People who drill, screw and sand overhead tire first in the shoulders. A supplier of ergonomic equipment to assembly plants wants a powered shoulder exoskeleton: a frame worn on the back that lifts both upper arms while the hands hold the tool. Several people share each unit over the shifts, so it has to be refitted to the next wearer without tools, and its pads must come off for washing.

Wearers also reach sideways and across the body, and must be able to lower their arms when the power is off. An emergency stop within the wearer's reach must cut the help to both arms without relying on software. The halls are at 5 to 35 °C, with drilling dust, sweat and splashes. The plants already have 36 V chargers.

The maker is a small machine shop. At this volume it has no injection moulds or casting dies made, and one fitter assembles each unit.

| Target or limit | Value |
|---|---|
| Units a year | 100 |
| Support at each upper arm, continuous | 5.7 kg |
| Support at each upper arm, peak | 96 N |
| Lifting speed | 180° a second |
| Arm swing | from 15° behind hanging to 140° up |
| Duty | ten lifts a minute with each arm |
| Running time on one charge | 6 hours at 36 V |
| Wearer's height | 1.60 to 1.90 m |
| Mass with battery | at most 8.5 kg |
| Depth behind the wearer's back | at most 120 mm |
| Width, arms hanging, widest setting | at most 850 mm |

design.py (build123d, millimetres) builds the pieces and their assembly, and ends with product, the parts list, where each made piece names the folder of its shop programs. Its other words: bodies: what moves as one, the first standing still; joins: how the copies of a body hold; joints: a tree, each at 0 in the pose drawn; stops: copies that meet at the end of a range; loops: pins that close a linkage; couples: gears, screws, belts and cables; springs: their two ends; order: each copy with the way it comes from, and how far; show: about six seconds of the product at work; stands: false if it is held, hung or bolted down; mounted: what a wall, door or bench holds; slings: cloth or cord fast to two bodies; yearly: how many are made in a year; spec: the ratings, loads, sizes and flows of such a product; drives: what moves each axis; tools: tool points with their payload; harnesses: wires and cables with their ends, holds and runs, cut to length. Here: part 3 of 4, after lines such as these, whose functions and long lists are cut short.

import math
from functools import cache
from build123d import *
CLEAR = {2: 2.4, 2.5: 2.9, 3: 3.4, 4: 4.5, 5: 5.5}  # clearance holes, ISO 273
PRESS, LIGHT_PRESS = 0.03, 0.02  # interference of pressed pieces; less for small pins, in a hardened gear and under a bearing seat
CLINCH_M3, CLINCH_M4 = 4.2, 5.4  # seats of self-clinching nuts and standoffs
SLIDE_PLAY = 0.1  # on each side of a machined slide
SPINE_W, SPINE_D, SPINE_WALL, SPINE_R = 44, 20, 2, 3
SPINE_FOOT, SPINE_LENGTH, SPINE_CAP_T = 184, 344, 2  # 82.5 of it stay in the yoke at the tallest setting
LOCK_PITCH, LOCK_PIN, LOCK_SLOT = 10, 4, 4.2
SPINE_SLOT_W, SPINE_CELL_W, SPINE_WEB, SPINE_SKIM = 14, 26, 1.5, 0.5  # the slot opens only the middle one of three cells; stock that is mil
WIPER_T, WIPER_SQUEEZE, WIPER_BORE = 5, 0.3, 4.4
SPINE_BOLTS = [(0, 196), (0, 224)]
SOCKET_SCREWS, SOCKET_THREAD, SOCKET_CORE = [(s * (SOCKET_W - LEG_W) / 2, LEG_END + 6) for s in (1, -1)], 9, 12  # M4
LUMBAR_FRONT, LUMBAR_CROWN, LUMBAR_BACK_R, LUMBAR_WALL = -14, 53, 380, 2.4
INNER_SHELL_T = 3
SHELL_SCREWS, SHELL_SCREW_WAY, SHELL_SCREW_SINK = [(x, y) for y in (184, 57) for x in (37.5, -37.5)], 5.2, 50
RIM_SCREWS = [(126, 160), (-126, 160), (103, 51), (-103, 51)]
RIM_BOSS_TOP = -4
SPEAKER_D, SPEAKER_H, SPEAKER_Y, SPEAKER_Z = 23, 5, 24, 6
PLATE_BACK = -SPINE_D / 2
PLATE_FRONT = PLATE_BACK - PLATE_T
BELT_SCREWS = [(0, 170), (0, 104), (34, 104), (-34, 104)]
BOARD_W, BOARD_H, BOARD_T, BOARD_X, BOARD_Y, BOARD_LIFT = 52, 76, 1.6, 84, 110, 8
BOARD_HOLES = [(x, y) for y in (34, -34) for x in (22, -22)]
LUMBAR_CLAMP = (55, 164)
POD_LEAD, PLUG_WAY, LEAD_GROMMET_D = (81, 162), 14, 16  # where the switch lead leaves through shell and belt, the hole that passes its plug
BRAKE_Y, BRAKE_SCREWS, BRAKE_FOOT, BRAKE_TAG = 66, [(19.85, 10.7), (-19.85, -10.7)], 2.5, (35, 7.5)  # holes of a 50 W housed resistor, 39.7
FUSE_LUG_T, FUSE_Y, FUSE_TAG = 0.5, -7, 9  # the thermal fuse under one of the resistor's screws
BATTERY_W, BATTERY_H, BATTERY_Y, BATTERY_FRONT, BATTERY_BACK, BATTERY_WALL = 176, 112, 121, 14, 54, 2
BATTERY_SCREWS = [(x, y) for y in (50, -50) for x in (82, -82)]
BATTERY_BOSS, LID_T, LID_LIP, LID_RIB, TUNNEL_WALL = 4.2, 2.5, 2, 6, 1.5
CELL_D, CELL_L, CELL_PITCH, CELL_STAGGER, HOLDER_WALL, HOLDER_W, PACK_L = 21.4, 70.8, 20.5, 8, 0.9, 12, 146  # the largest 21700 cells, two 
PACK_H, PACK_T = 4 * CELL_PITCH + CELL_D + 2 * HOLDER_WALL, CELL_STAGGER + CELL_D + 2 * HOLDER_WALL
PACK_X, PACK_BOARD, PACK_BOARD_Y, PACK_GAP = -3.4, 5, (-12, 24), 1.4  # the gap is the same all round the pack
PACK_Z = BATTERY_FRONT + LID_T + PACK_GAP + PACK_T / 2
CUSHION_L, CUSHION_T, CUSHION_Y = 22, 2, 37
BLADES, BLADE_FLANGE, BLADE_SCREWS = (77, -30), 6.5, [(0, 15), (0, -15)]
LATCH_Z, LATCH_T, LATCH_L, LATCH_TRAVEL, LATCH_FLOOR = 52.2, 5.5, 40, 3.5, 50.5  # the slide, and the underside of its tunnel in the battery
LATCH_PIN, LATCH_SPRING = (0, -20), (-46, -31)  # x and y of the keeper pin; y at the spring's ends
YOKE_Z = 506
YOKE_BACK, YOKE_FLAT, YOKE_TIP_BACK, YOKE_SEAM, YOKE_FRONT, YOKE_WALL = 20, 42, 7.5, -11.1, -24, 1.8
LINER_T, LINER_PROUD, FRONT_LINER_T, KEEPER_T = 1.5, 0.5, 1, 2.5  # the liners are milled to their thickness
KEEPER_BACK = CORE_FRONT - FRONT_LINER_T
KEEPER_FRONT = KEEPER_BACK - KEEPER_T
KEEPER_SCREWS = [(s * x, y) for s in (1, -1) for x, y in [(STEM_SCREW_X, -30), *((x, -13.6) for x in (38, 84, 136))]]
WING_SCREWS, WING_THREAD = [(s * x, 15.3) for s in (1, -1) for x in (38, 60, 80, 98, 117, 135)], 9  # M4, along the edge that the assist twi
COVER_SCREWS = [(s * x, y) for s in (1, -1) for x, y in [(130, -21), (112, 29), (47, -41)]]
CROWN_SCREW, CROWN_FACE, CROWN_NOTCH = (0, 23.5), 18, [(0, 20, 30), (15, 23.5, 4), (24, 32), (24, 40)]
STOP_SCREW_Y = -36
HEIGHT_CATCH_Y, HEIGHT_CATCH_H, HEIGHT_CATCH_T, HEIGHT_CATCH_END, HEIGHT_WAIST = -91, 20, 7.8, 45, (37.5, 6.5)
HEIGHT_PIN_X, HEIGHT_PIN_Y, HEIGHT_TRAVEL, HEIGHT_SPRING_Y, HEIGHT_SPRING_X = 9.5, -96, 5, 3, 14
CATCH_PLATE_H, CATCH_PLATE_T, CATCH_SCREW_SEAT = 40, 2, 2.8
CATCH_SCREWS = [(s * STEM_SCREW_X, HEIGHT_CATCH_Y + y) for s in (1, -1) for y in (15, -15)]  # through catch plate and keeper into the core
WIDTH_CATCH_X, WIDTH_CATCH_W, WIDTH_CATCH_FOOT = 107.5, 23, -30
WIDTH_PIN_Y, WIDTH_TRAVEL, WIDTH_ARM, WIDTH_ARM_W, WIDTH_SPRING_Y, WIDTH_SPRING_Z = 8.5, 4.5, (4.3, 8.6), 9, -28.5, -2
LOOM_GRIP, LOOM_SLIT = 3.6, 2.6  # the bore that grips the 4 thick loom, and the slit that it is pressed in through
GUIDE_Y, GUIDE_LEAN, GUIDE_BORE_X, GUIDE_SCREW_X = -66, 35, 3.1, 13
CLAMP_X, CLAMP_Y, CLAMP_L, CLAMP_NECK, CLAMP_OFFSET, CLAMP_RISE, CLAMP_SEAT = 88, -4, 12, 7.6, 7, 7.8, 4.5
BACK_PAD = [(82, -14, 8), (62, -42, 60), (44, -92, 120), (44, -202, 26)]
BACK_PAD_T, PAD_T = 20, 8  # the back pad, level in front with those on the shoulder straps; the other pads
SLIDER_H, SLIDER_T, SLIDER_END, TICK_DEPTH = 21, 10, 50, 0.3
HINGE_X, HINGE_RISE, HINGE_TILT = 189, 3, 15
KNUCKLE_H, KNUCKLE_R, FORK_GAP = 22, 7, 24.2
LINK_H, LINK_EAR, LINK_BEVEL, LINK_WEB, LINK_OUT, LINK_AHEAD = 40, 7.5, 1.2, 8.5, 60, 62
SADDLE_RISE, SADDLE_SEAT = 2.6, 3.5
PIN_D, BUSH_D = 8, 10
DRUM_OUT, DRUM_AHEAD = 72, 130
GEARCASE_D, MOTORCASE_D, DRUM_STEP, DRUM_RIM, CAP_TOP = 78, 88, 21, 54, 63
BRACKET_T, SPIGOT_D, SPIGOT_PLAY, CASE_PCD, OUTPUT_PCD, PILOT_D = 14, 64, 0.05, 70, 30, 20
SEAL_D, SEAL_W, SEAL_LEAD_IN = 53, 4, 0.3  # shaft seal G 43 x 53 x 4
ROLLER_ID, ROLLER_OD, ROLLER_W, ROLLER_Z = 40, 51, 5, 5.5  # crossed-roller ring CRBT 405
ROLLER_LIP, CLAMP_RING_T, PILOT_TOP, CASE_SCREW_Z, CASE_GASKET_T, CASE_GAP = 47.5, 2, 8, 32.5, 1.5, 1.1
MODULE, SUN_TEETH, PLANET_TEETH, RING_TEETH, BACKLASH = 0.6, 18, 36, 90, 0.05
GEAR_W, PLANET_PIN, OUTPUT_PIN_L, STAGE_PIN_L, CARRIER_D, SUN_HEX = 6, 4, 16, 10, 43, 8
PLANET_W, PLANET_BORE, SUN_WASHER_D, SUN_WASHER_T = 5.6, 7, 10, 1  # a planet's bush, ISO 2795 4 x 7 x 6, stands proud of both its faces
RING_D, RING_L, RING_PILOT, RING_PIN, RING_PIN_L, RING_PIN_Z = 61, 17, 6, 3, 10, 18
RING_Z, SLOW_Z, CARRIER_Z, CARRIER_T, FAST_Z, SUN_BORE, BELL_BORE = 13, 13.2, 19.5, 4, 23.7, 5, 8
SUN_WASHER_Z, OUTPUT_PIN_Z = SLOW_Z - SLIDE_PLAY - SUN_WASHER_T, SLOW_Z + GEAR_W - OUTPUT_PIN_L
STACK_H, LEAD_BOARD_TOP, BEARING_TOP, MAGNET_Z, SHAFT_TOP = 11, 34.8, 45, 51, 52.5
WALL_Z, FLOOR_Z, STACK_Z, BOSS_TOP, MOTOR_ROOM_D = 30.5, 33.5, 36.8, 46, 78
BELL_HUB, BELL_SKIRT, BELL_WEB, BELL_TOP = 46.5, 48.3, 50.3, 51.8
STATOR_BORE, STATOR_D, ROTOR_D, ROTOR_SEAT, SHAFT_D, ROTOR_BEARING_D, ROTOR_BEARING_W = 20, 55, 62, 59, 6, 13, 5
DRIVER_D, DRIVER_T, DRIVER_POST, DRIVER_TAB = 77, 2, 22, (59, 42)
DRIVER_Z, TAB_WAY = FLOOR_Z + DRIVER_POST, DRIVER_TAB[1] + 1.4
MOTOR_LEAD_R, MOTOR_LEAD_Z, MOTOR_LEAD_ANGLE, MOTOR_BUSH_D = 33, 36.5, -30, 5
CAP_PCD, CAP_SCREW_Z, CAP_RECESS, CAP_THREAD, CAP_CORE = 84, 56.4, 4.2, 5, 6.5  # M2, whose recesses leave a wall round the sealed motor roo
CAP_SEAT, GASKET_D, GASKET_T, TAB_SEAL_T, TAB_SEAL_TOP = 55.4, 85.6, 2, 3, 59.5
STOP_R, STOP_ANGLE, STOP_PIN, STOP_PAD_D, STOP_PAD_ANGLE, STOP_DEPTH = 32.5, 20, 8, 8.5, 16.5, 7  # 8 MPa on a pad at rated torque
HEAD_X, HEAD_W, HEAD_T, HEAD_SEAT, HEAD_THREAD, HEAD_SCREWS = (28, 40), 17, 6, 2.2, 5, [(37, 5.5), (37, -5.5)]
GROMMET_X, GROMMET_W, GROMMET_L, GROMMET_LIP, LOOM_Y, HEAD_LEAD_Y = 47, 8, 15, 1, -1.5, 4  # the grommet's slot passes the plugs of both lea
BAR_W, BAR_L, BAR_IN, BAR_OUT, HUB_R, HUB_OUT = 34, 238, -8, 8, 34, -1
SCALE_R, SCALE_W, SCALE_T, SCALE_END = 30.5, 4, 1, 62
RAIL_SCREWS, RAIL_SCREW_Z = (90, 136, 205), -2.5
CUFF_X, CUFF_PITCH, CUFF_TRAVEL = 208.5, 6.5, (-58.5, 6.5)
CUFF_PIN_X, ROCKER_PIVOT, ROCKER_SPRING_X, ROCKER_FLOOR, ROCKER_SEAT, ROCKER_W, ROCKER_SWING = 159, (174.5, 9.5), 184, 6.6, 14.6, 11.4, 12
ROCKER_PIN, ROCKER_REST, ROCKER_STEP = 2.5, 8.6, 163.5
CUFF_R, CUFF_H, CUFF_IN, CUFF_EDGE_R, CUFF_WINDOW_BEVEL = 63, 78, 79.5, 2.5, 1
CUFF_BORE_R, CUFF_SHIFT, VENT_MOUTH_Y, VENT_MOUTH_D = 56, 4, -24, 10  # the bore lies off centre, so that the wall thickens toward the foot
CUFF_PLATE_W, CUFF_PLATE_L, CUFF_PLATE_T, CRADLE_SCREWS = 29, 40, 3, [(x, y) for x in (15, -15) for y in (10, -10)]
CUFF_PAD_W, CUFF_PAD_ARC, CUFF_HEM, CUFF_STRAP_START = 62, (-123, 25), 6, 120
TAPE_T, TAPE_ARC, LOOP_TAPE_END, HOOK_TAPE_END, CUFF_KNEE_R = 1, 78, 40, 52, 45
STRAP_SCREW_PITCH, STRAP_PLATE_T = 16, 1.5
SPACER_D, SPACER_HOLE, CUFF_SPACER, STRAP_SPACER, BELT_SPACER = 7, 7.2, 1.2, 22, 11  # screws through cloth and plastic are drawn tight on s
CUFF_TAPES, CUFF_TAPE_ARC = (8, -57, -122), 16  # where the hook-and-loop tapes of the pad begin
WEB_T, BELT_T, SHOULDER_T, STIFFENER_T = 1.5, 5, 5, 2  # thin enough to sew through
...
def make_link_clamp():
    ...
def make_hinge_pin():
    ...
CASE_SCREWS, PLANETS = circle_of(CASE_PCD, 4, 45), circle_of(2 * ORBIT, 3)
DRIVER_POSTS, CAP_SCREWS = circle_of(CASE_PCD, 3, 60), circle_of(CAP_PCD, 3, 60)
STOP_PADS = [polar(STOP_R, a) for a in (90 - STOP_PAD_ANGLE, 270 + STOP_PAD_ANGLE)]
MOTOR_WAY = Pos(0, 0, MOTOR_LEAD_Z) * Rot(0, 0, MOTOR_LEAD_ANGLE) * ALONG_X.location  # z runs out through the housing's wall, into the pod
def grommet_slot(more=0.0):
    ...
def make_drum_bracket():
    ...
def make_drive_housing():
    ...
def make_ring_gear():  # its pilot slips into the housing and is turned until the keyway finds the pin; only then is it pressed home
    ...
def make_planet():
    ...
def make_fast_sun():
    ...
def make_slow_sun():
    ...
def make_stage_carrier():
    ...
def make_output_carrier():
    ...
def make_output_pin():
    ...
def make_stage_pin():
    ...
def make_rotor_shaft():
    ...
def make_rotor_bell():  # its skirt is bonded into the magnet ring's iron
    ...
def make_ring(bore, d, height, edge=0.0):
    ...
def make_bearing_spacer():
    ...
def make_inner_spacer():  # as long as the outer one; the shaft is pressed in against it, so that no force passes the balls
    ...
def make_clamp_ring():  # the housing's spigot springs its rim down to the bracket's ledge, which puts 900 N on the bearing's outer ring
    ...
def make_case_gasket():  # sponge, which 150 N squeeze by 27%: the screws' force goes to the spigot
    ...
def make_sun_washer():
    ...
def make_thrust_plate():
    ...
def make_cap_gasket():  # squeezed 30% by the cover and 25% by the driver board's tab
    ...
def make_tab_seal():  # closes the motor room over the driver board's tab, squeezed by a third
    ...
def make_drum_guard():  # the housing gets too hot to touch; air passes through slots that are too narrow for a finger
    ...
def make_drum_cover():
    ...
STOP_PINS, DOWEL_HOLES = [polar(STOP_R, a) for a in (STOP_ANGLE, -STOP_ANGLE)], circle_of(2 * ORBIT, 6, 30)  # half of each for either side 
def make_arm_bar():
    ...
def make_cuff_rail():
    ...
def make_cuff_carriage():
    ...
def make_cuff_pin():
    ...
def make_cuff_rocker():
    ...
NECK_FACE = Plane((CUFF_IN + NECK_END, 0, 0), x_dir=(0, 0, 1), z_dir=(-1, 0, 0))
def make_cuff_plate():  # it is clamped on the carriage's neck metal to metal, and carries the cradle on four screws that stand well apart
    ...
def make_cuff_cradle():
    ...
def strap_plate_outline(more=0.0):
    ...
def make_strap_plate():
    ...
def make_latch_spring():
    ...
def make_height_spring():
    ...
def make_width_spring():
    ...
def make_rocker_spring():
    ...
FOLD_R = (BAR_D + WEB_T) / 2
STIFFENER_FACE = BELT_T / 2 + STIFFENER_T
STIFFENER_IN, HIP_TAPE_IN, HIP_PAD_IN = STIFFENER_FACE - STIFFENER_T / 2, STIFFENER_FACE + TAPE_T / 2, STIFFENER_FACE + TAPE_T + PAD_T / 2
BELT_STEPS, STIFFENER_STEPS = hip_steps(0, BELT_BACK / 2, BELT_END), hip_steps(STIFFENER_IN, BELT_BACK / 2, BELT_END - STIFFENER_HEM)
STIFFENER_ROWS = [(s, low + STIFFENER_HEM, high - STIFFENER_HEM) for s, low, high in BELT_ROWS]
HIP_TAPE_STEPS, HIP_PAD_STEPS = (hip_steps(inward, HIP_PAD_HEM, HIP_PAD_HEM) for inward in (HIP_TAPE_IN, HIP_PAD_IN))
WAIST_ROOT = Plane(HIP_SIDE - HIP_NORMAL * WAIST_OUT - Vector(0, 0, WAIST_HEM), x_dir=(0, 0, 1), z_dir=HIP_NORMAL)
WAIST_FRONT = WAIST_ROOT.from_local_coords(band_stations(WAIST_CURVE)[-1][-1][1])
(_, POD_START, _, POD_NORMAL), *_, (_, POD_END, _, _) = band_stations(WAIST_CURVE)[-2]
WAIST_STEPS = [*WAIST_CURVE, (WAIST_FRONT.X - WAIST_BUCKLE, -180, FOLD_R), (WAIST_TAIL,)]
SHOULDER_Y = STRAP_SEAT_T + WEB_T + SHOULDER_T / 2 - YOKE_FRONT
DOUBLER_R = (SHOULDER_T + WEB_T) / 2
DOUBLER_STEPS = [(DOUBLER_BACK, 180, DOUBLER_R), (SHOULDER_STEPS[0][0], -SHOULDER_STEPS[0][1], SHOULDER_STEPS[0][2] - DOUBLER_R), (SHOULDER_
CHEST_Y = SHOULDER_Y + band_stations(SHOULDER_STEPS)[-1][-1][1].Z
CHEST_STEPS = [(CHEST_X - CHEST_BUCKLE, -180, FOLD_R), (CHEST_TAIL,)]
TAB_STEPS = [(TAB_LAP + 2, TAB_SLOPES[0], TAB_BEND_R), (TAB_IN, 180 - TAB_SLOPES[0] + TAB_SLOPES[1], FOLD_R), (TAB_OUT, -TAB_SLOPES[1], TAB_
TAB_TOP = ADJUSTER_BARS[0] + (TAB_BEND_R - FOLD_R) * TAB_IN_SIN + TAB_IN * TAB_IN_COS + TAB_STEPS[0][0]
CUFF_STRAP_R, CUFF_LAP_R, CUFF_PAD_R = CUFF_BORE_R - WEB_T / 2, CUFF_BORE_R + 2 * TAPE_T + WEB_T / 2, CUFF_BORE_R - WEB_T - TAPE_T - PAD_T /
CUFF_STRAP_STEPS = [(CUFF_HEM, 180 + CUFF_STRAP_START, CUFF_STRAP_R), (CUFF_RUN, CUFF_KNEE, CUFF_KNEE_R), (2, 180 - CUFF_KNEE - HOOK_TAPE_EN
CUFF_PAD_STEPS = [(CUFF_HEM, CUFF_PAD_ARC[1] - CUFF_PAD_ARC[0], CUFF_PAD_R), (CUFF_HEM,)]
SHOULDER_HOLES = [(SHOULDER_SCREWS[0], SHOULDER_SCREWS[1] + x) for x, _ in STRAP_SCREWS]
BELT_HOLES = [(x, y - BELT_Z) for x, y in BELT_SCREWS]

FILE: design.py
BELT_LEAD = (-POD_LEAD[0], POD_LEAD[1] - BELT_Z)


def shoulder_root(s):
    return Plane((s * SHOULDER_ROOT[0], SHOULDER_Y, SHOULDER_ROOT[1]), x_dir=Vector(0, 0, 1).rotate(Axis.Y, s * SHOULDER_TILT), z_dir=(0, 1, 0)).location


def adjuster_place(s):
    return Pos(s * ADJUSTER[0], CHEST_Y, ADJUSTER[1]) * Plane.XZ.location * Rot(0, 0, s * ADJUSTER_TILT)


def cuff_root(radius, angle):
    """Where a band starts that runs clockwise round the inside of the cradle."""
    return Plane((*polar(radius, angle, (-CUFF_SHIFT, 0)), 0), x_dir=(*polar(1, angle - 90), 0), z_dir=(*polar(-1, angle), 0)).location * Pos(-CUFF_HEM, 0)


SHOULDER_HEM = Plane(shoulder_root(1).inverse() * adjuster_place(1) * Pos(0, ADJUSTER_BARS[0] + 4))


def make_belt():
    with BuildPart() as belt:
        band(BELT_STEPS, BELT_ROWS, BELT_T)
        mirror(about=Plane.YZ)
        holes(BELT_HOLES, SPACER_HOLE, -BELT_T, BELT_T)
        holes([BELT_LEAD], LEAD_GROMMET_D + 1, -BELT_T, BELT_T)
    return belt.part


def make_belt_stiffener():  # it carries the frame round both hips to the waist webbing: 10 Nm a side give 4 MPa
    with BuildPart() as stiffener:
        band(STIFFENER_STEPS, STIFFENER_ROWS, STIFFENER_T)
        mirror(about=Plane.YZ)
        holes(BELT_HOLES, SPACER_HOLE, -STIFFENER_T, STIFFENER_T)
        holes([BELT_LEAD], PLUG_WAY, -STIFFENER_T, STIFFENER_T)
    return stiffener.part


def make_belt_plate():
    with BuildPart() as plate:
        pad(outline(both_halves(BELT_PLATE)), 0, STRAP_PLATE_T)
        holes(BELT_HOLES, CLEAR[4], 0, STRAP_PLATE_T)
    return plate.part


def make_lumbar_pad():
    with BuildPart() as cushion:
        pad(oblong(*LUMBAR_PAD, 16), 0, BELT_T)
        holes(BELT_HOLES, 9, 0, BELT_T)
    return cushion.part


def make_hip_pad():
    return make_webbing(HIP_PAD_STEPS, HIP_PAD_W, PAD_T)


def make_back_pad():
    with BuildPart() as cushion:
        pad(outline(both_halves(BACK_PAD)), 0, BACK_PAD_T)
    return cushion.part


def make_strap_pad():  # the plate and screws that hold a shoulder strap lie sunk in its window
    with BuildPart() as cushion:
        pad(oblong(-26, 26, -14, 12, 8), 0, PAD_T)
        pad(strap_plate_outline(0.5), 0, PAD_T, CUT)
    return cushion.part


def make_strap_doubler():  # webbing that is folded round a shoulder strap's end and box-stitched to it; its hot-cut holes bear on the spacers
    with BuildPart() as doubler:
        band(DOUBLER_STEPS, webbing(DOUBLER_W), WEB_T)
        holes([(DOUBLER_BACK - SHOULDER_SCREWS[0], x) for x, _ in STRAP_SCREWS], SPACER_HOLE, -WEB_T, 2 * DOUBLER_R + WEB_T)
    return doubler.part


def make_right_shoulder_strap():
    with BuildPart() as strap:
        band(SHOULDER_STEPS, SHOULDER_ROWS, SHOULDER_T)
        pad(oblong(-60, 60, -60, 0), -SHOULDER_T, SHOULDER_T, CUT, SHOULDER_HEM)
        pad(oblong(-TAB_W / 2 - 0.5, TAB_W / 2 + 0.5, -1, TAB_NOTCH), -SHOULDER_T, SHOULDER_T, CUT, SHOULDER_HEM)  # way of the tab
        holes(SHOULDER_HOLES, SPACER_HOLE, -SHOULDER_T, SHOULDER_T)
    return strap.part


def make_webbing(steps, width, thickness=WEB_T):
    with BuildPart() as strap:
        band(steps, webbing(width), thickness)
    return strap.part


def other_hand(strap):
    with BuildPart() as mirrored:
        add(strap)
        mirror(about=Plane.XZ, mode=Mode.REPLACE)
    return mirrored.part


def make_left_shoulder_strap():
    return other_hand(make_right_shoulder_strap())


def make_right_lower_strap():  # cut to the sweep in which it hangs
    return make_webbing(LOWER_STEPS, LOWER_W)


def make_left_lower_strap():
    return other_hand(make_right_lower_strap())


def make_strap_tab():
    return make_webbing(TAB_STEPS, TAB_W)


def make_chest_strap():
    return make_webbing(CHEST_STEPS, CHEST_W)


def make_waist_strap():
    return make_webbing(WAIST_STEPS, WAIST_W)


def make_cuff_strap():
    with BuildPart() as strap:
        band(CUFF_STRAP_STEPS, webbing(CUFF_STRAP_W), WEB_T)
        holes([(y, x) for x, y in STRAP_SCREWS], SPACER_HOLE, 50, CUFF_R, Plane(cuff_root(CUFF_STRAP_R, CUFF_STRAP_START).inverse() * ALONG_X.location))
    return strap.part


def make_cuff_pad():  # it lines the whole cradle, over the strap's plate and screws
    return make_webbing(CUFF_PAD_STEPS, CUFF_PAD_W, PAD_T)


def make_switch_pod():
    x, y, panel = SWITCH_POD_W / 2, SWITCH_POD_H / 2, SWITCH_POD_D - POD_WALL
    with BuildPart() as pod:
        pad(oblong(-x, x, -y, y, 5), 0, SWITCH_POD_D)
        fillet(pod.edges().group_by(Axis.Z)[-1], 3)
        for middle in (90, 270):  # two cheeks keep a bench or a load off the mushroom, and leave it to a palm and to the fingers that twist it free
            pad(Pos(0, STOP_Y) * sector(MUSHROOM_D / 2 + 1.5, MUSHROOM_D / 2 + 4.5, middle - 45, middle + 45), SWITCH_POD_D, SWITCH_POD_D + GUARD_H)
        fillet(pod.edges().group_by(Axis.Z)[-1], 1)
        pad(oblong(POD_WALL - x, x - POD_WALL, POD_WALL - y, y - POD_WALL, 3), 0, panel, CUT)
        bosses(SWITCH_POD_SCREWS, 7, 0, panel)
        holes(SWITCH_POD_SCREWS, 2.3, 0, 9)
        holes([(0, STOP_Y)], STOP_BUSH + 0.2, panel, SWITCH_POD_D)  # panel hole 16.2, IEC 60947-5-1
        holes([LEVEL_BUTTON, POWER_BUTTON], 7.2, panel, SWITCH_POD_D)
        holes([SWITCH_POD_ENTRY], LEAD_D, -x, -10, ALONG_X)
    return pod.part

def make_switch_pod_back():
    with BuildPart() as back:
        pad(oblong(-SWITCH_POD_W / 2, SWITCH_POD_W / 2, -SWITCH_POD_H / 2, SWITCH_POD_H / 2, 5), -POD_BACK_T, 0)
        pad(oblong(-SWITCH_POD_W, SWITCH_POD_W, -WAIST_W / 2 - 0.5, WAIST_W / 2 + 0.5), 0.2 - WEB_T, 0, CUT)  # squeezes the webbing
        holes(SWITCH_POD_SCREWS, CLEAR[3], -POD_BACK_T, 0)
    return back.part


# ---------------------------------------------------------------- boards
LOOM_NETS, HEAD_NETS, MOTOR_NETS = ["+36V", "GND", "CANH", "CANL"], ["+3V3", "ANGLE", "GND"], ["U", "V", "W", "NTC", "GND"]
LINK_NETS = ["ON", "GND", "FEED", "+36V_R", "GND", "CANH", "CANL", "+5V", "ARM", "HOLD", "WAKE"]  # on both sockets ON has only GND beside it
POD_NETS, SPEAKER_NETS = ["ON", "GND", "LEVEL", "WAKE", "FEED"], ["SPK_P", "SPK_N"]
BRAKE_NETS = ["BURN", "+36V_B"]


def make_controller_board():
    with BuildPart() as board:
        pad(oblong(-BOARD_W / 2, BOARD_W / 2, -BOARD_H / 2, BOARD_H / 2, 2), 0, BOARD_T)
        holes(BOARD_HOLES, 3.2, 0, BOARD_T)
    return board.part


def make_power_board():
    return make_controller_board()


def make_driver_board():
    with BuildPart() as board:
        with BuildSketch() as plan:
            Circle(DRIVER_D / 2)
            Rectangle(*DRIVER_TAB, align=(Align.MIN, Align.CENTER))
            fillet([v for v in plan.vertices() if v.X > 30], 2)
        extrude(amount=DRIVER_T)
        holes(DRIVER_POSTS, 3.2, 0, DRIVER_T)
    return board.part


# ---------------------------------------------------------------- bought parts
HEADS = {"cap": {2: (3.8, 2), 2.5: (4.5, 2.5), 3: (5.5, 3), 4: (7, 4)}, "button": {2.5: (4.7, 1.4), 3: (5.7, 1.65), 4: (7.6, 2.2), 5: (9.5, 2.75)}, "pan": {2.2: (4.2, 1.8), 2.9: (5.5, 2.4)}, "sunk": {3: (6.72, 0), 4: (8.96, 0)}}


def make_screw(head, d, length):
    r, (across, h) = d / 2, HEADS[head][d]
    a = across / 2
    crown = {"cap": [(r, 0), (a, 0), (a, 0.9 * h), (0.9 * a, h)], "button": [(r, 0), (a, 0), (a, 0.15 * h), (0.9 * a, 0.4 * h), (0.42 * a, h)],
             "pan": [(r, 0), (a, 0), (a, 0.55 * h), (0.65 * a, h)], "sunk": [(r, r - a), (a, 0)]}[head]
    with BuildPart() as screw:
        turned([(0, -length), (0.76 * r, -length), (r, 0.12 * d - length), *crown, (0, h)])
        with BuildSketch(Plane.XY.offset(h)):
            RegularPolygon(0.35 * d, 6)
        extrude(amount=-0.35 * d, mode=CUT)
    return screw.part


def make_dowel(d, length):
    return make_ring(0, d, length, d / 10)


def make_spacer(length):
    return make_ring(4.3, SPACER_D, length)


def make_flanged(bore, d, length, flange_d, flange_t):
    """A bush, grommet or clinch nut: the flange stands on z = 0, the shank hangs below."""
    with BuildPart() as bush:
        turned([(bore / 2, -length), (d / 2, -length), (d / 2, 0), (flange_d / 2, 0), (flange_d / 2, flange_t), (bore / 2, flange_t)])
    return bush.part


def make_insert(d, length):
    with BuildPart() as insert:
        tube(d, d + 1, -length, 0)
    return insert.part


def make_e_clip():
    with BuildPart() as clip:
        tube(6, 12, 0, 0.7)
        pad(oblong(0, 7, -2.5, 2.5), 0, 0.7, CUT)
    return clip.part


def make_driver_post():
    with BuildPart() as post:
        with BuildSketch():
            RegularPolygon(2.5, 6, major_radius=False)
        extrude(amount=DRIVER_POST)
        bosses([(0, 0)], 3, -6, 0)
        holes([(0, 0)], 3, DRIVER_POST - 7, DRIVER_POST)
    return post.part


def make_stator():
    with BuildPart() as stator:
        tube(STATOR_BORE, STATOR_D, STACK_Z, STACK_Z + STACK_H)
        with BuildSketch(Plane.XY.offset(STACK_Z)), PolarLocations(22, 18, 10):
            Rectangle(14, 1)
        extrude(amount=STACK_H, mode=CUT)
        with BuildSketch(Plane.XY.offset(LEAD_BOARD_TOP)), PolarLocations(20.3, 18):  # coils
            RectangleRounded(10, 4.2, 1.5)
        extrude(amount=STACK_H + 2 * (STACK_Z - LEAD_BOARD_TOP))
        tube(27, 50, LEAD_BOARD_TOP - 0.8, LEAD_BOARD_TOP)  # ring board that joins the coils
        for start, top in ((20, LEAD_BOARD_TOP), (ROTOR_D / 2 + 0.8, MOTOR_LEAD_Z + 1)):  # its tab takes the leads out under the rotor
            pad(Rot(0, 0, MOTOR_LEAD_ANGLE) * oblong(start, MOTOR_LEAD_R, -4, 4), LEAD_BOARD_TOP - 0.8, top)
    return stator.part


def make_magnet_ring():
    with BuildPart() as ring:
        tube(STATOR_D + 1, ROTOR_D, STACK_Z, STACK_Z + STACK_H)
        with BuildSketch(Plane.XY.offset(STACK_Z)), PolarLocations(STATOR_D / 2 + 0.9, 20):
            Rectangle(2, 1.2)
        extrude(amount=STACK_H, mode=CUT)
        tube(ROTOR_SEAT, ROTOR_D, STACK_Z, BELL_WEB)
    return ring.part


def make_hub_scale():
    with BuildPart() as scale_arc:
        pad(arc_slot(SCALE_R, SCALE_END, SCALE_W), HUB_OUT - SCALE_T, HUB_OUT)
    return scale_arc.part


def make_read_head():
    with BuildPart() as head:
        pad(oblong(*HEAD_X, -HEAD_W / 2, HEAD_W / 2, 2.2), 0, HEAD_T)
        holes(HEAD_SCREWS, CLEAR[2], 0, HEAD_T)
        holes(HEAD_SCREWS, 4.3, 0, HEAD_SEAT)
    return head.part


def make_output_seal():
    lip, rim = CARRIER_D / 2 - 0.15, SEAL_D / 2 + 0.05
    with BuildPart() as seal:
        turned([(lip + 1.2, 0), (rim, 0), (rim, SEAL_W - 0.4), (rim - 0.4, SEAL_W), (rim - 1.6, SEAL_W), (rim - 1.6, 1.3), (lip + 1.8, 1.3), (lip + 1.2, SEAL_W - 0.5), (lip, SEAL_W - 1)])
    return seal.part


def make_loom_grommet():  # slit to both bores; the slot squeezes it shut on the leads
    with BuildPart() as grommet:
        pad(grommet_slot(0.15), HEAD_T, BRACKET_T)
        for z in (HEAD_T - GROMMET_LIP, BRACKET_T):
            pad(grommet_slot(GROMMET_LIP), z, z + GROMMET_LIP)
        for y, d in ((LOOM_Y, LOOM_GRIP), (HEAD_LEAD_Y, 1.5)):
            holes([(GROMMET_X, y)], d, 0, BRACKET_T + GROMMET_LIP)
    return grommet.part


def make_brake_resistor():
    with BuildPart() as resistor:
        pad(oblong(-7.1, 7.1, 0, 14.8, 1), -24.5, 24.5, on=ALONG_X)
        for x, y in BRAKE_SCREWS:
            pad(oblong(x - 4.6, x + 4.6, 0, math.copysign(14, y)), 0, BRAKE_FOOT)
        bosses([(0, BRAKE_TAG[1])], 2.4, -BRAKE_TAG[0], BRAKE_TAG[0], ALONG_X)
        holes(BRAKE_SCREWS, 3.2, 0, BRAKE_FOOT)
    return resistor.part


def make_thermal_fuse():
    with BuildPart() as fuse:
        pad(oblong(-3.2, 3.2, FUSE_Y, 3.2, 1), 0, FUSE_LUG_T)
        for d, x in ((4.6, 6), (1, FUSE_TAG)):
            bosses([(FUSE_Y, FUSE_LUG_T)], d, -x, x, ALONG_X)
        holes([(0, 0)], 3.2, 0, FUSE_LUG_T)
    return fuse.part


def make_lead_grommet():  # slit to its bore; the hole squeezes it shut on the lead
    with BuildPart() as grommet:
        tube(LEAD_D, PLUG_WAY + 0.3, 0, INNER_SHELL_T)
        for z in (-GROMMET_LIP, INNER_SHELL_T):
            tube(LEAD_D, LEAD_GROMMET_D, z, z + GROMMET_LIP)
    return grommet.part


def make_cell_pack():  # the cells stand apart in three moulded holders, which alone bear on the case
    y, z = PACK_H / 2, PACK_T / 2
    with BuildPart() as pack:
        for x in (0, *HOLDERS):
            pad(oblong(-y, y, -z, z, 4), x - HOLDER_W / 2, x + HOLDER_W / 2, on=ALONG_X)
        for s in (1, -1):
            pad(oblong(s * CELL_PITCH - 3, s * CELL_PITCH + 3, -z, LID_RIB - z), -PACK_L, PACK_L, CUT, ALONG_X)
            bosses([(k * CELL_PITCH, (k % 2 - 0.5) * CELL_STAGGER) for k in range(-2, 3)], CELL_D, s, s * (1 + CELL_L), ALONG_X)
        pad(oblong(PACK_L / 2, PACK_L / 2 + PACK_BOARD, *PACK_BOARD_Y), 2 - z, z - 2)  # protection board
    return pack.part


def make_blade_plug():
    with BuildPart() as plug:
        pad(oblong(-5, 5, -11, 11, 1), BLADE_FLANGE, BATTERY_FRONT)
        pad(oblong(-5, 5, -19, 19, 2), BLADE_FLANGE - 2, BLADE_FLANGE)
        for s in (1, -1):
            pad(oblong(-3, 3, s * 5 - 0.4, s * 5 + 0.4), BATTERY_FRONT, BATTERY_FRONT + 7)
        holes(BLADE_SCREWS, 2.6, 0, BLADE_FLANGE)
    return plug.part


def make_blade_socket():
    with BuildPart() as socket:
        pad(oblong(-5, 5, -11, 11, 1), 0, 11)
        pad(oblong(-5, 6.5, -14, 14, 1), LID_T, LID_T + 1.5)
        for s in (1, -1):
            pad(oblong(-3.4, 3.4, s * 5 - 0.4, s * 5 + 0.4), 0, 8, CUT)
    return socket.part


def make_buckle(width, bars, ends, body=None):
    """A frame round webbing that runs along y, with round bars across it; body is the solid middle of a side-release buckle."""
    x = width / 2 + 1
    with BuildPart() as buckle:
        pad(oblong(-x - 3.5, x + 3.5, *ends, 2.5), -4, 4)
        pad(oblong(-x, x, ends[0] - 1, ends[1] + 1), -4, 4, CUT)
        bosses([(y, 0) for y in bars], BAR_D, -x - 1, x + 1, ALONG_X)
        if body:
            pad(oblong(-x - 3.5, x + 3.5, -body, body, 2), -5, 5)
            holes([(s * (x + 3.5 + body / 2), 0) for s in (1, -1)], 1.4 * body, -5, 5)
            for s in (1, -1):
                pad(oblong(s * 2, s * (x - 5), 3 - body, body), -3, 3, CUT)  # rooms of the two prongs
                pad(oblong(-x - 1, x + 1, s * (bars[1] + 5), s * (ends[1] - 1)), -1.9, 1.9)  # ladder lock: the tail is nipped between these two bars
                pad(oblong(-x - 1, x + 1, s * (bars[1] + 8), s * (ends[1] - 1)), FOLD_R + WEB_T / 2 - 0.3, 5)
        else:
            pad(oblong(-x - 1, x + 1, ends[0] + 1, ends[0] + 7), -1.9, 1.9)  # the bar that the webbing locks on
            pad(oblong(-x - 1, x + 1, bars[1] + 5, bars[0] - 4.2), -1.5, 1.5)
    return buckle.part


def make_tape(radius, start, arc=TAPE_ARC):
    with BuildPart() as tape:
        pad(sector(radius, radius + TAPE_T, start, start + arc), -CUFF_STRAP_W / 2, CUFF_STRAP_W / 2)
    return tape.part


def make_pad_tape(width=PAD_TAPE_W, length=PAD_TAPE_L):
    with BuildPart() as tape:
        pad(oblong(-width / 2, width / 2, -length / 2, length / 2), 0, TAPE_T)
    return tape.part


def make_tail_keeper():
    x, front, back = TAIL_KEEPER_W / 2, -FOLD_R - 4 * TAIL_R - WEB_T / 2, SHOULDER_T / 2
    with BuildPart() as keeper:
        pad(oblong(front - 1, back + 1, -x - 1, x + 1, 2), 0, TAIL_KEEPER_H, on=ALONG_Y)
        pad(oblong(front, back, -x, x, 1), 0, TAIL_KEEPER_H, CUT, ALONG_Y)
    return keeper.part


def make_stop_switch():
    bush, head = STOP_BUSH / 2, MUSHROOM_D / 2
    with BuildPart() as switch:
        turned([(0, 6 - STOP_BEHIND), (bush - 0.7, 6 - STOP_BEHIND), (bush - 0.7, -10), (bush, -10), (bush, 0), (bush + 2, 0), (bush + 2, 6), (bush - 1, 6), (bush - 1, 11), (head, 11), (head, MUSHROOM_H - 2, 2), (bush - 1, MUSHROOM_H), (0, MUSHROOM_H)])
        pad(oblong(-6, 6, -0.3, 0.3), -STOP_BEHIND, 6 - STOP_BEHIND)
    return switch.part


def make_push_switch():
    with BuildPart() as switch:
        turned([(0, -14), (4.75, -14), (4.75, -2), (3.5, -2), (3.5, 3), (2, 3), (2, 8), (0, 8)])
        pad(oblong(-3, 3, -0.3, 0.3), -BUTTON_BEHIND, -14)
    return switch.part


def make_panel_nut(d, flats, height):
    with BuildPart() as nut:
        with BuildSketch():
            RegularPolygon(flats / 2, 6, major_radius=False)
            Circle(d / 2, mode=CUT)
        extrude(amount=height)
    return nut.part


# ---------------------------------------------------------------- places
SIDES = (1, -1)  # right, left
OVER = Rot(180, 0, 0)
BACK = Plane.XZ.location
YOKE = BACK * Pos(0, YOKE_Z)
BATTERY = BACK * Pos(0, BATTERY_Y)
PACK = BATTERY * Pos(PACK_X, 0, PACK_Z)
CUSHIONS = [PACK * Plane(place, x_dir=across, z_dir=out).location for x in HOLDERS for s in SIDES for place, across, out in (
    ((x, s * CUSHION_Y, PACK_T / 2), (1, 0, 0), (0, 0, 1)), ((x, s * CUSHION_Y, -PACK_T / 2), (1, 0, 0), (0, 0, -1)),
    ((x, s * PACK_H / 2, 0), (1, 0, 0), (0, s, 0)), ((math.copysign(PACK_L / 2, x), s * CUSHION_Y, 0), (0, 0, 1), (x, 0, 0)))]
BELT = BACK * Pos(0, BELT_Z, LUMBAR_FRONT - INNER_SHELL_T - BELT_T / 2) * Rot(0, 180, 0)
SWITCH_POD = BELT * Rot(0, 0, 180) * WAIST_ROOT.location * Plane((POD_START + POD_END) / 2, x_dir=POD_END - POD_START, z_dir=-POD_NORMAL).location * Pos(0, 0, WEB_T / 2)
HIP_PADS = [BELT * Pos(0, CHANNEL_Y) * Rot(0, 0, turn) * Pos(BELT_BACK / 2 - HIP_PAD_HEM, 0) for turn in (180, 0)]
BRAKE = BACK * Pos(0, BRAKE_Y, PLATE_BACK)
THERMAL_FUSE = BRAKE * Pos(*BRAKE_SCREWS[1], BRAKE_FOOT)
WIPER = {s: Pos(s * SPINE_CELL_W / 4, 0, SPINE_FOOT + SPINE_SLOT[0] - WIPER_T) for s in SIDES}
GUIDE = YOKE * Pos(0, GUIDE_Y, KEEPER_BACK)
BOARD = {s: BACK * Pos(s * BOARD_X, BOARD_Y, PLATE_FRONT + BOARD_LIFT) for s in SIDES}
LATCHES = [BACK * seat for seat in LATCH_SEATS]
LINK = {s: Pos(s * HINGE_X, SLIDER_T / 2, YOKE_Z + HINGE_RISE) * Rot(0, 90 - s * (90 + HINGE_TILT), 0) for s in SIDES}
DRUM = {s: LINK[s] * Plane((DRUM_OUT, DRUM_AHEAD, 0), x_dir=(0, -1, 0), z_dir=(1, 0, 0)).location for s in SIDES}
ARM = {s: DRUM[s] * Rot(0, 0, 90 * s) for s in SIDES}
CUFF = {s: LINK[s] * Pos(DRUM_OUT - CUFF_IN, DRUM_AHEAD, -s * CUFF_X) for s in SIDES}
PINS = [LINK[s] * Pos(*pin) * Rot(90 - 90 * s, 0, 0) for s in SIDES for pin in LINK_PINS]
HEIGHT_CATCH = {s: YOKE * Pos(0, HEIGHT_CATCH_Y, (KEEPER_FRONT + YOKE_FRONT + CATCH_PLATE_T) / 2) * Rot(0, 90 - 90 * s, 0) for s in SIDES}
WIDTH_CATCH = {s: YOKE * Pos(s * WIDTH_CATCH_X, 0) for s in SIDES}
SLIDER_CLAMP = {s: YOKE * Pos(s * CLAMP_X, CLAMP_Y, -SLIDER_T) * Rot(0, 180, 0) for s in SIDES}
PLATE_CLAMP = {s: BACK * Pos(s * LUMBAR_CLAMP[0], LUMBAR_CLAMP[1], PLATE_BACK) * Rot(0, 0, 90 * s) for s in SIDES}
LINK_CLAMP = {s: LINK[s] * LINK_CLAMP_SEAT.location for s in SIDES}
STRAP_SEAT = {s: YOKE * seat * Pos(0, 0, KEEPER_FRONT) * OVER for s, seat in zip(SIDES, STRAP_SEATS)}
CUFF_PLATE = {s: CUFF[s] * NECK_FACE.location * Pos(0, 0, CUFF_PLATE_T) for s in SIDES}
CHEST = Pos(0, CHEST_Y + SHOULDER_T / 2 + 2.5 * WEB_T, CHEST_Z) * BACK


def spread(frames, piece, points=((0, 0),), z=0, turn=Rot()):
    """Copies of a piece at points of each frame."""
    frames = frames.values() if isinstance(frames, dict) else frames if isinstance(frames, list) else [frames]
    return [frame * Pos(x, y, z) * turn * piece for frame in frames for x, y in points]


if __name__ == "__main__":
    loom_clamp, strap_plate, pad_tape = make_loom_clamp(), make_strap_plate(), make_pad_tape()
    stages = [DRUM[s] * Pos(0, 0, z) for s in SIDES for z in (SLOW_Z, FAST_Z)]
    rotor_bearings = [DRUM[s] * Pos(0, 0, z) for s in SIDES for z in (BEARING_TOP - ROTOR_BEARING_W, WALL_Z)]
    assembly = Compound(children=[
        BACK * Pos(0, 0, PLATE_FRONT) * make_lumbar_plate(),  # Lumbar plate-1
        BACK * make_lumbar_shell(),  # Lumbar shell-1
        BACK * make_inner_shell(),  # Inner shell-1
        BACK * Pos(*POD_LEAD, LUMBAR_FRONT - INNER_SHELL_T) * make_lead_grommet(),  # Lead grommet-1
        BACK * make_spine_socket(),  # Spine socket-1
        BACK * Pos(0, SPINE_FOOT) * make_spine(),  # Spine-1
        Pos(0, 0, SPINE_FOOT + SPINE_LENGTH) * make_spine_cap(),  # Spine cap-1
        *spread(WIPER, make_spine_wiper()),  # Spine wiper
        *spread(BACK, make_crush_sleeve(), SPINE_BOLTS, PLATE_BACK),  # Crush sleeve
        *spread(BACK, make_screw("button", 5, 30), SPINE_BOLTS, PLATE_FRONT, OVER),  # Spine bolt
        *spread(BACK, make_screw("button", 4, 10), SOCKET_SCREWS, PLATE_FRONT, OVER),  # Socket screw with thread lock
        YOKE * Pos(0, STOP_SCREW_Y, SPINE_D / 2) * make_screw("cap", 3, 4),  # Spine stop screw-1
        YOKE * Pos(0, STOP_SCREW_Y, SPINE_D / 2 - SPINE_WALL) * OVER * make_flanged(3, CLINCH_M3, 0.9, 6.3, 1.5),  # Spine nut-1
        *spread(BACK, make_flanged(4, CLINCH_M4, 0.9, 7.9, 2), BELT_SCREWS, PLATE_BACK),  # Clinch nut
        *spread(BACK, make_ring(3, CLINCH_M3, BOARD_LIFT), STANDOFFS, PLATE_FRONT),  # Standoff
        BOARD[1] * make_controller_board(),  # Controller board-1
        BOARD[-1] * make_power_board(),  # Power board-1
        *spread(BOARD, make_screw("button", 3, 6), BOARD_HOLES, BOARD_T),  # Board screw
        BRAKE * make_brake_resistor(),  # Brake resistor-1
        THERMAL_FUSE * make_thermal_fuse(),  # Thermal fuse-1
        *spread([BRAKE * Pos(*BRAKE_SCREWS[0], BRAKE_FOOT), THERMAL_FUSE * Pos(0, 0, FUSE_LUG_T)], make_screw("button", 3, 6)),  # Resistor screw
        *spread(BACK, make_screw("cap", 2.5, 6), SHELL_SCREWS, PLATE_BACK + 2.5),  # Shell screw
        *spread(BACK, make_screw("pan", 2.9, 9.5), RIM_SCREWS, RIM_BOSS_TOP + 2),  # Rim screw
        BACK * Pos(0, SPEAKER_Y, SPEAKER_Z) * make_ring(0, SPEAKER_D, SPEAKER_H, 0.3),  # Speaker-1
        BATTERY * Pos(*BLADES) * make_blade_plug(),  # Blade plug-1
        *spread(BATTERY * Pos(*BLADES), make_screw("pan", 2.2, 6.5), BLADE_SCREWS, BLADE_FLANGE - 2, OVER),  # Plug screw
        *spread(LATCHES, make_battery_latch()),  # Battery latch
        *spread(LATCHES, make_latch_spring(), [(0, LATCH_SPRING[0])], LATCH_Z + LATCH_T / 2, Rot(-90, 0, 0)),  # Latch spring
        *spread(LATCHES, make_dowel(2.5, 8), [LATCH_PIN], LATCH_FLOOR),  # Latch pin
        BATTERY * make_battery_case(),  # Battery case-1
        BATTERY * Pos(0, 0, BATTERY_FRONT) * make_battery_lid(),  # Battery lid-1
        PACK * make_cell_pack(),  # Cell pack-1
        *spread(CUSHIONS, make_cell_cushion()),  # Cell cushion
        BATTERY * Pos(*BLADES, BATTERY_FRONT) * make_blade_socket(),  # Blade socket-1
        *spread(BATTERY, make_screw("pan", 2.9, 9.5), BATTERY_SCREWS, BATTERY_FRONT + LID_T, OVER),  # Battery screw
        YOKE * make_yoke_core(),  # Yoke core-1
        YOKE * Pos(0, 0, SPINE_D / 2 + SLIDE_PLAY) * make_spine_liner(),  # Spine liner-1
        *spread([YOKE * Pos(0, 0, SLIDE_PLAY + LINER_T / 2) * Rot(0, turn, 0) for turn in (0, 180)], make_slider_liner(), z=-LINER_T / 2),  # Slider liner
        YOKE * Pos(0, 0, KEEPER_BACK) * make_front_liner(),  # Front liner-1
        YOKE * Pos(0, 0, KEEPER_FRONT) * make_keeper_plate(),  # Keeper plate-1
        *spread(YOKE, make_screw("button", 2.5, 8), KEEPER_SCREWS, KEEPER_FRONT, OVER),  # Keeper screw
        *spread(YOKE, make_screw("button", 4, 10), WING_SCREWS, KEEPER_FRONT, OVER),  # Wing screw
        GUIDE * make_loom_guide(),  # Loom guide-1
        *spread(YOKE, make_screw("button", 2.5, 5), GUIDE_SCREWS, KEEPER_FRONT - 2.5, OVER),  # Guide screw
        *spread(SLIDER_CLAMP, loom_clamp),  # Loom clamp
        *spread(PLATE_CLAMP, loom_clamp),  # Loom clamp
        *spread(SLIDER_CLAMP, make_screw("button", 3, 10), z=CLAMP_SEAT),  # Slider stop screw
        *spread(PLATE_CLAMP, make_screw("button", 3, 8), z=CLAMP_SEAT),  # Clamp screw
        YOKE * make_yoke_cover(),  # Yoke cover-1
        YOKE * make_front_cover(),  # Front cover-1
        *spread(YOKE, make_insert(3, 5), COVER_SCREWS, KEEPER_BACK, OVER),  # Cover insert
        *spread(YOKE, make_screw("cap", 3, 10), COVER_SCREWS, KEEPER_FRONT - 2.5, OVER),  # Cover screw
        YOKE * Pos(*CROWN_SCREW, CROWN_FACE) * make_screw("button", 3, 6),  # Crown screw-1
        YOKE * make_catch_plate(),  # Catch plate-1
        *spread(YOKE, make_screw("cap", 2.5, 16), CATCH_SCREWS, YOKE_FRONT + CATCH_SCREW_SEAT, OVER),  # Catch screw
        *spread(HEIGHT_CATCH, make_height_catch()),  # Height catch
        *spread(YOKE, make_dowel(LOCK_PIN, 14), both_halves([(HEIGHT_PIN_X, HEIGHT_PIN_Y)]), PLATE_BACK + SPINE_WALL + 0.5, OVER),  # Height pin
        HEIGHT_CATCH[1] * Pos(-HEIGHT_SPRING_X, HEIGHT_SPRING_Y) * Rot(0, 90, 0) * make_height_spring(),  # Height spring-1
        *spread(WIDTH_CATCH, make_width_catch()),  # Width catch
        *spread(WIDTH_CATCH, make_dowel(LOCK_PIN, 22), [(0, WIDTH_PIN_Y)], WIDTH_ARM[1], OVER),  # Width pin
        *spread(WIDTH_CATCH, make_width_spring(), [(0, WIDTH_SPRING_Y)], WIDTH_SPRING_Z, Rot(-90, 0, 0)),  # Width spring
        Pos(HINGE_X, SLIDER_T / 2, YOKE_Z) * make_right_slider(),  # Right slider-1
        Pos(-HINGE_X, SLIDER_T / 2, YOKE_Z) * make_left_slider(),  # Left slider-1
        *spread(LINK, make_link()),  # Link
        *spread([pin * turn for pin in PINS for turn in (OVER, Rot())], make_flanged(PIN_D, BUSH_D, 6.5, 15, 1), z=-FORK_GAP / 2),  # Hinge bush
        *spread(PINS, make_hinge_pin(), z=LINK_H / 2),  # Hinge pin
        *spread(PINS, make_e_clip(), z=-LINK_H / 2 - 0.93),  # Hinge clip
        *spread(LINK_CLAMP, make_link_clamp()),  # Link clamp
        *spread(LINK_CLAMP, make_screw("button", 3, 10), LINK_CLAMP_SCREWS, SADDLE_SEAT),  # Link screw
        *spread(DRUM, make_drum_bracket()),  # Drum bracket
        *spread(DRUM, make_ring(0, STOP_PAD_D, STOP_DEPTH), STOP_PADS),  # Stop pad
        *spread(DRUM, make_loom_grommet()),  # Loom grommet
        *spread(DRUM, make_output_seal()),  # Output seal
        *spread(DRUM, make_ring(45.6, ROLLER_OD, ROLLER_W, 0.2), z=ROLLER_Z),  # Roller outer ring
        *spread(DRUM, make_ring(ROLLER_ID, 45.5, ROLLER_W), z=ROLLER_Z),  # Roller inner ring
        *spread(DRUM, make_clamp_ring(), z=ROLLER_Z + ROLLER_W),  # Clamp ring
        *spread(DRUM, make_output_carrier()),  # Output carrier
        *spread(DRUM, make_output_pin(), PLANETS, OUTPUT_PIN_Z),  # Output pin
        *spread(DRUM, make_sun_washer(), z=SUN_WASHER_Z),  # Sun washer
        *spread(stages, make_planet(), PLANETS, (GEAR_W - PLANET_W) / 2, Rot(0, 0, 180 / PLANET_TEETH)),  # Planet
        *spread(stages, make_ring(PLANET_PIN + 0.03, PLANET_BORE + LIGHT_PRESS, GEAR_W, 0.2), PLANETS),  # Planet bush
        *spread(DRUM, make_slow_sun(), z=SLOW_Z),  # Slow sun
        *spread(DRUM, make_stage_carrier(), z=CARRIER_Z),  # Stage carrier
        *spread(DRUM, make_stage_pin(), PLANETS, FAST_Z + GEAR_W - STAGE_PIN_L),  # Stage pin
        *spread(DRUM, make_fast_sun(), z=FAST_Z),  # Fast sun

        *spread(DRUM, make_ring_gear(), z=RING_Z),  # Ring gear
        *spread(DRUM, make_dowel(RING_PIN, RING_PIN_L), [(GEARCASE_D / 2, 0)], RING_PIN_Z, Rot(0, -90, 0)),  # Ring pin
        *spread(DRUM, make_thrust_plate(), z=RING_Z + RING_L),  # Thrust plate
        *spread(DRUM, make_drive_housing()),  # Drive housing
        *spread(DRUM, make_drum_guard()),  # Drum guard
        *spread(DRUM, make_case_gasket(), z=BRACKET_T),  # Case gasket
        *spread([DRUM[s] * MOTOR_WAY for s in SIDES], make_flanged(2.6, MOTOR_BUSH_D + 0.2, (MOTORCASE_D - MOTOR_ROOM_D) / 2, 7, GROMMET_LIP), z=MOTORCASE_D / 2),  # Motor grommet
        *spread(DRUM, make_screw("cap", 4, 25), CASE_SCREWS, CASE_SCREW_Z),  # Case screw
        *spread(rotor_bearings, make_ring(8.3, ROTOR_BEARING_D, ROTOR_BEARING_W)),  # Rotor outer ring
        *spread(rotor_bearings, make_ring(SHAFT_D, 8.2, ROTOR_BEARING_W)),  # Rotor inner ring
        *spread(DRUM, make_bearing_spacer(), z=WALL_Z + ROTOR_BEARING_W),  # Bearing spacer
        *spread(DRUM, make_inner_spacer(), z=WALL_Z + ROTOR_BEARING_W),  # Inner spacer
        *spread(DRUM, make_stator()),  # Stator
        *spread(DRUM, make_magnet_ring()),  # Magnet ring
        *spread(DRUM, make_rotor_bell()),  # Rotor bell
        *spread(DRUM, make_rotor_shaft()),  # Rotor shaft
        *spread(DRUM, make_ring(0, 6, 2.5, 0.15), z=MAGNET_Z),  # Encoder magnet
        *spread(DRUM, make_driver_post(), DRIVER_POSTS, FLOOR_Z),  # Driver post
        *spread(DRUM, make_driver_board(), z=DRIVER_Z + DRIVER_T, turn=OVER),  # Driver board
        *spread(DRUM, make_screw("button", 3, 6), DRIVER_POSTS, DRIVER_Z + DRIVER_T),  # Driver screw
        *spread(DRUM, make_cap_gasket(), z=DRUM_RIM),  # Cap gasket
        *spread(DRUM, make_tab_seal(), z=TAB_SEAL_TOP - TAB_SEAL_T),  # Tab seal
        *spread(DRUM, make_drum_cover()),  # Drum cover
        *spread(DRUM, make_screw("cap", 2, 6), CAP_SCREWS, CAP_SCREW_Z),  # Cap screw
        *spread(DRUM, make_read_head()),  # Read head
        *spread(DRUM, make_screw("cap", 2, 8), HEAD_SCREWS, HEAD_SEAT, OVER),  # Head screw
        *spread(ARM, make_arm_bar()),  # Arm bar
        *spread(ARM, make_screw("sunk", 4, 20), circle_of(OUTPUT_PCD, 6), BAR_IN, OVER),  # Output screw
        *spread([ARM[s] * Pos(*at) for s, at in zip(SIDES, STOP_PINS)], make_dowel(STOP_PIN, 14), z=BAR_IN),  # Stop pin
        *spread(ARM, make_hub_scale()),  # Hub scale
        *spread(ARM, make_cuff_rail()),  # Cuff rail
        *spread([ARM[s] * Pos(0, 0, RAIL_SCREW_Z) * Rot(turn, 0, 0) for s in SIDES for turn in (-90, 90)], make_screw("cap", 2.5, 8), [(x, 0) for x in RAIL_SCREWS], BAR_W / 2 - 2.5),  # Rail screw
        *spread(ARM, make_cuff_carriage(), [(CUFF_X, 0)]),  # Cuff carriage
        *spread(ARM, make_cuff_rocker()),  # Cuff rocker
        *spread(ARM, make_cuff_pin(), [(CUFF_PIN_X, 0)]),  # Cuff pin
        *spread(ARM, make_dowel(ROCKER_PIN, 24), [(ROCKER_PIVOT[0], 12)], ROCKER_PIVOT[1], Rot(90, 0, 0)),  # Rocker pivot
        *spread(ARM, make_rocker_spring(), [(ROCKER_SPRING_X, 0)], ROCKER_FLOOR),  # Rocker spring
        *spread(CUFF, make_cuff_cradle()),  # Cuff cradle
        *spread(CUFF_PLATE, make_insert(3, 5), CRADLE_SCREWS, -CUFF_PLATE_T),  # Cradle insert
        *spread(CUFF_PLATE, make_cuff_plate(), z=-CUFF_PLATE_T),  # Cuff plate
        *spread(CUFF_PLATE, make_screw("sunk", 3, 8), CRADLE_SCREWS),  # Cradle screw
        *spread(CUFF, make_cuff_strap(), turn=cuff_root(CUFF_STRAP_R, CUFF_STRAP_START)),  # Cuff strap
        *spread(CUFF, make_tape(CUFF_BORE_R, LOOP_TAPE_END), [(-CUFF_SHIFT, 0)]),  # Loop tape
        *spread(CUFF, make_tape(CUFF_BORE_R + TAPE_T, HOOK_TAPE_END), [(-CUFF_SHIFT, 0)]),  # Hook tape
        *spread([CUFF[s] * Pos(-CUFF_SHIFT, 0) * Rot(0, 0, start) for s in SIDES for start in CUFF_TAPES], make_tape(CUFF_BORE_R - WEB_T - TAPE_T, 0, CUFF_TAPE_ARC)),  # Cuff tape
        *spread(CUFF, make_cuff_pad(), turn=cuff_root(CUFF_PAD_R, CUFF_PAD_ARC[1])),  # Cuff pad
        *spread(CUFF_PLATE, strap_plate, z=CUFF_SPACER),  # Strap plate
        *spread(CUFF_PLATE, make_spacer(CUFF_SPACER), STRAP_SCREWS),  # Cuff spacer
        *spread(CUFF_PLATE, make_screw("button", 4, 12), STRAP_SCREWS, CUFF_SPACER + STRAP_PLATE_T),  # Cuff screw
        BELT * make_belt(),  # Belt-1
        BELT * Pos(0, 0, STIFFENER_IN) * make_belt_stiffener(),  # Belt stiffener-1
        BELT * Pos(0, 0, STIFFENER_FACE) * make_belt_plate(),  # Belt plate-1
        *spread(BELT, pad_tape, LUMBAR_TAPES, STIFFENER_FACE + STRAP_PLATE_T),  # Pad tape
        BELT * Pos(0, 0, STIFFENER_FACE + STRAP_PLATE_T + TAPE_T) * make_lumbar_pad(),  # Lumbar pad-1
        *spread(HIP_PADS, make_webbing(HIP_TAPE_STEPS, PAD_TAPE_W, TAPE_T), [(0, s * (CHANNEL_W + PAD_TAPE_W + 4) / 2) for s in SIDES], HIP_TAPE_IN),  # Hip tape
        *spread(HIP_PADS, make_hip_pad(), [(0, s * (CHANNEL_W + HIP_PAD_W) / 2) for s in SIDES], HIP_PAD_IN),  # Hip pad
        *spread(BELT, make_spacer(BELT_SPACER), BELT_HOLES, STIFFENER_FACE - BELT_SPACER),  # Belt spacer
        *spread(BELT, make_screw("button", 4, 20), BELT_HOLES, STIFFENER_FACE + STRAP_PLATE_T),  # Belt screw
        *spread([BELT * Rot(0, 0, turn) * WAIST_ROOT.location for turn in (180, 0)], make_waist_strap()),  # Waist strap
        BELT * Pos(0, 0, WAIST_FRONT.Z + FOLD_R) * Rot(0, 0, 90) * make_buckle(WAIST_W, (-WAIST_BUCKLE, WAIST_BUCKLE), (-WAIST_BUCKLE - LADDER_L, WAIST_BUCKLE + LADDER_L), WAIST_BUCKLE - 5),  # Waist buckle-1
        SWITCH_POD * make_switch_pod(),  # Switch pod-1
        SWITCH_POD * make_switch_pod_back(),  # Switch pod back-1
        *spread(SWITCH_POD, make_screw("pan", 2.9, 9.5), SWITCH_POD_SCREWS, -POD_BACK_T, OVER),  # Pod screw
        SWITCH_POD * Pos(0, STOP_Y, SWITCH_POD_D) * make_stop_switch(),  # Stop switch-1
        SWITCH_POD * Pos(0, STOP_Y, SWITCH_POD_D - POD_WALL) * OVER * make_panel_nut(STOP_BUSH, 19, 3),  # Stop nut-1
        SWITCH_POD * Pos(*LEVEL_BUTTON, SWITCH_POD_D) * make_push_switch(),  # Level button-1
        SWITCH_POD * Pos(*POWER_BUTTON, SWITCH_POD_D) * make_push_switch(),  # Power button-1
        *spread(SWITCH_POD, make_panel_nut(7, 10, 1.8), [LEVEL_BUTTON, POWER_BUTTON], SWITCH_POD_D),  # Button nut
        *spread(YOKE, pad_tape, BACK_TAPES, YOKE_FRONT - TAPE_T),  # Pad tape
        YOKE * Pos(0, 0, YOKE_FRONT - TAPE_T - BACK_PAD_T) * make_back_pad(),  # Back pad-1
        shoulder_root(1) * make_right_shoulder_strap(),  # Right shoulder strap-1
        shoulder_root(-1) * make_left_shoulder_strap(),  # Left shoulder strap-1
        *spread([shoulder_root(s) * Pos(DOUBLER_BACK, s * SHOULDER_SCREWS[1]) for s in SIDES], make_strap_doubler(), z=-DOUBLER_R, turn=Rot(0, 0, 180)),  # Strap doubler
        *spread(STRAP_SEAT, make_spacer(STRAP_SPACER), STRAP_SCREWS),  # Strap spacer
        *spread(STRAP_SEAT, strap_plate, z=STRAP_SPACER),  # Strap plate
        *spread(STRAP_SEAT, make_screw("button", 4, 35), STRAP_SCREWS, STRAP_SPACER + STRAP_PLATE_T),  # Strap screw
        *spread(STRAP_SEAT, make_pad_tape(STRAP_TAPE_L, STRAP_TAPE_W), STRAP_TAPES, KEEPER_FRONT + SHOULDER_Y + SHOULDER_T / 2 + WEB_T),  # Strap tape
        *spread(STRAP_SEAT, make_strap_pad(), z=KEEPER_FRONT + SHOULDER_Y + SHOULDER_T / 2 + WEB_T + TAPE_T),  # Strap pad
        *spread([adjuster_place(s) for s in SIDES], make_strap_tab(), [(0, TAB_TOP)], -DOUBLER_R - WEB_T - TAB_SEAM, Rot(0, 0, -90)),  # Strap tab
        *spread([adjuster_place(s) for s in SIDES], make_buckle(LOWER_W, ADJUSTER_BARS, ADJUSTER_ENDS)),  # Adjuster
        *spread([adjuster_place(s) * Pos(s * TAIL_KEEPER[0], TAIL_KEEPER[1]) for s in SIDES], make_tail_keeper()),  # Tail keeper
        BACK * Pos(*LOWER_ROOT, LOWER_Z) * Rot(0, 0, LOWER_RISE) * OVER * make_right_lower_strap(),  # Right lower strap-1
        BACK * Pos(-LOWER_ROOT[0], LOWER_ROOT[1], LOWER_Z) * Rot(0, 0, 180 - LOWER_RISE) * OVER * make_left_lower_strap(),  # Left lower strap-1
        *spread([CHEST * Rot(0, 0, turn) for turn in (180, 0)], make_chest_strap(), [(-CHEST_X, 0)]),  # Chest strap
        CHEST * Pos(0, 0, -FOLD_R) * OVER * Rot(0, 0, 90) * make_buckle(CHEST_W, (-CHEST_BUCKLE, CHEST_BUCKLE), (-CHEST_BUCKLE - LADDER_L, CHEST_BUCKLE + LADDER_L), CHEST_BUCKLE - 5),  # Chest buckle-1
    ])


# ---------------------------------------------------------------- product
HAND = {1: "right", -1: "left"}
X, Y, Z = (1, 0, 0), (0, 1, 0), (0, 0, 1)
GREY, DARK, ORANGE, NAVY, BLACK, ANODISED = "#77787a paint", "#48494b paint", "#e39a26 plastic", "#29295a fabric", "#1b1b1d fabric", "#4a4b4e anodised aluminium"
GREY_ANODISED = "#77787a anodised aluminium"
AL6061, AL7075, STEEL, ACETAL = "aluminium 6061-T6", "aluminium 7075-T6", "alloy steel 42CrMo4", "acetal (POM)"


def at(frame, x=0, y=0, z=0):
    return [round(v, 3) for v in (frame * Pos(x, y, z)).position]


def way(frame, direction, sign=1):
    return [round(sign * v, 6) for v in (frame * Pos(*direction)).position - frame.position]


def every(name, count, first=1):
    return [f"{name}-{k}" for k in range(first, first + count)]


def of(s, name, count):
    """The copies of one side, where each side has count of them."""
    return every(name, count, 1 if s > 0 else count + 1)


def one(s, name):
    return of(s, name, 1)[0]


def handed(s, name):
    return f"{HAND[s].title()} {name}-1"
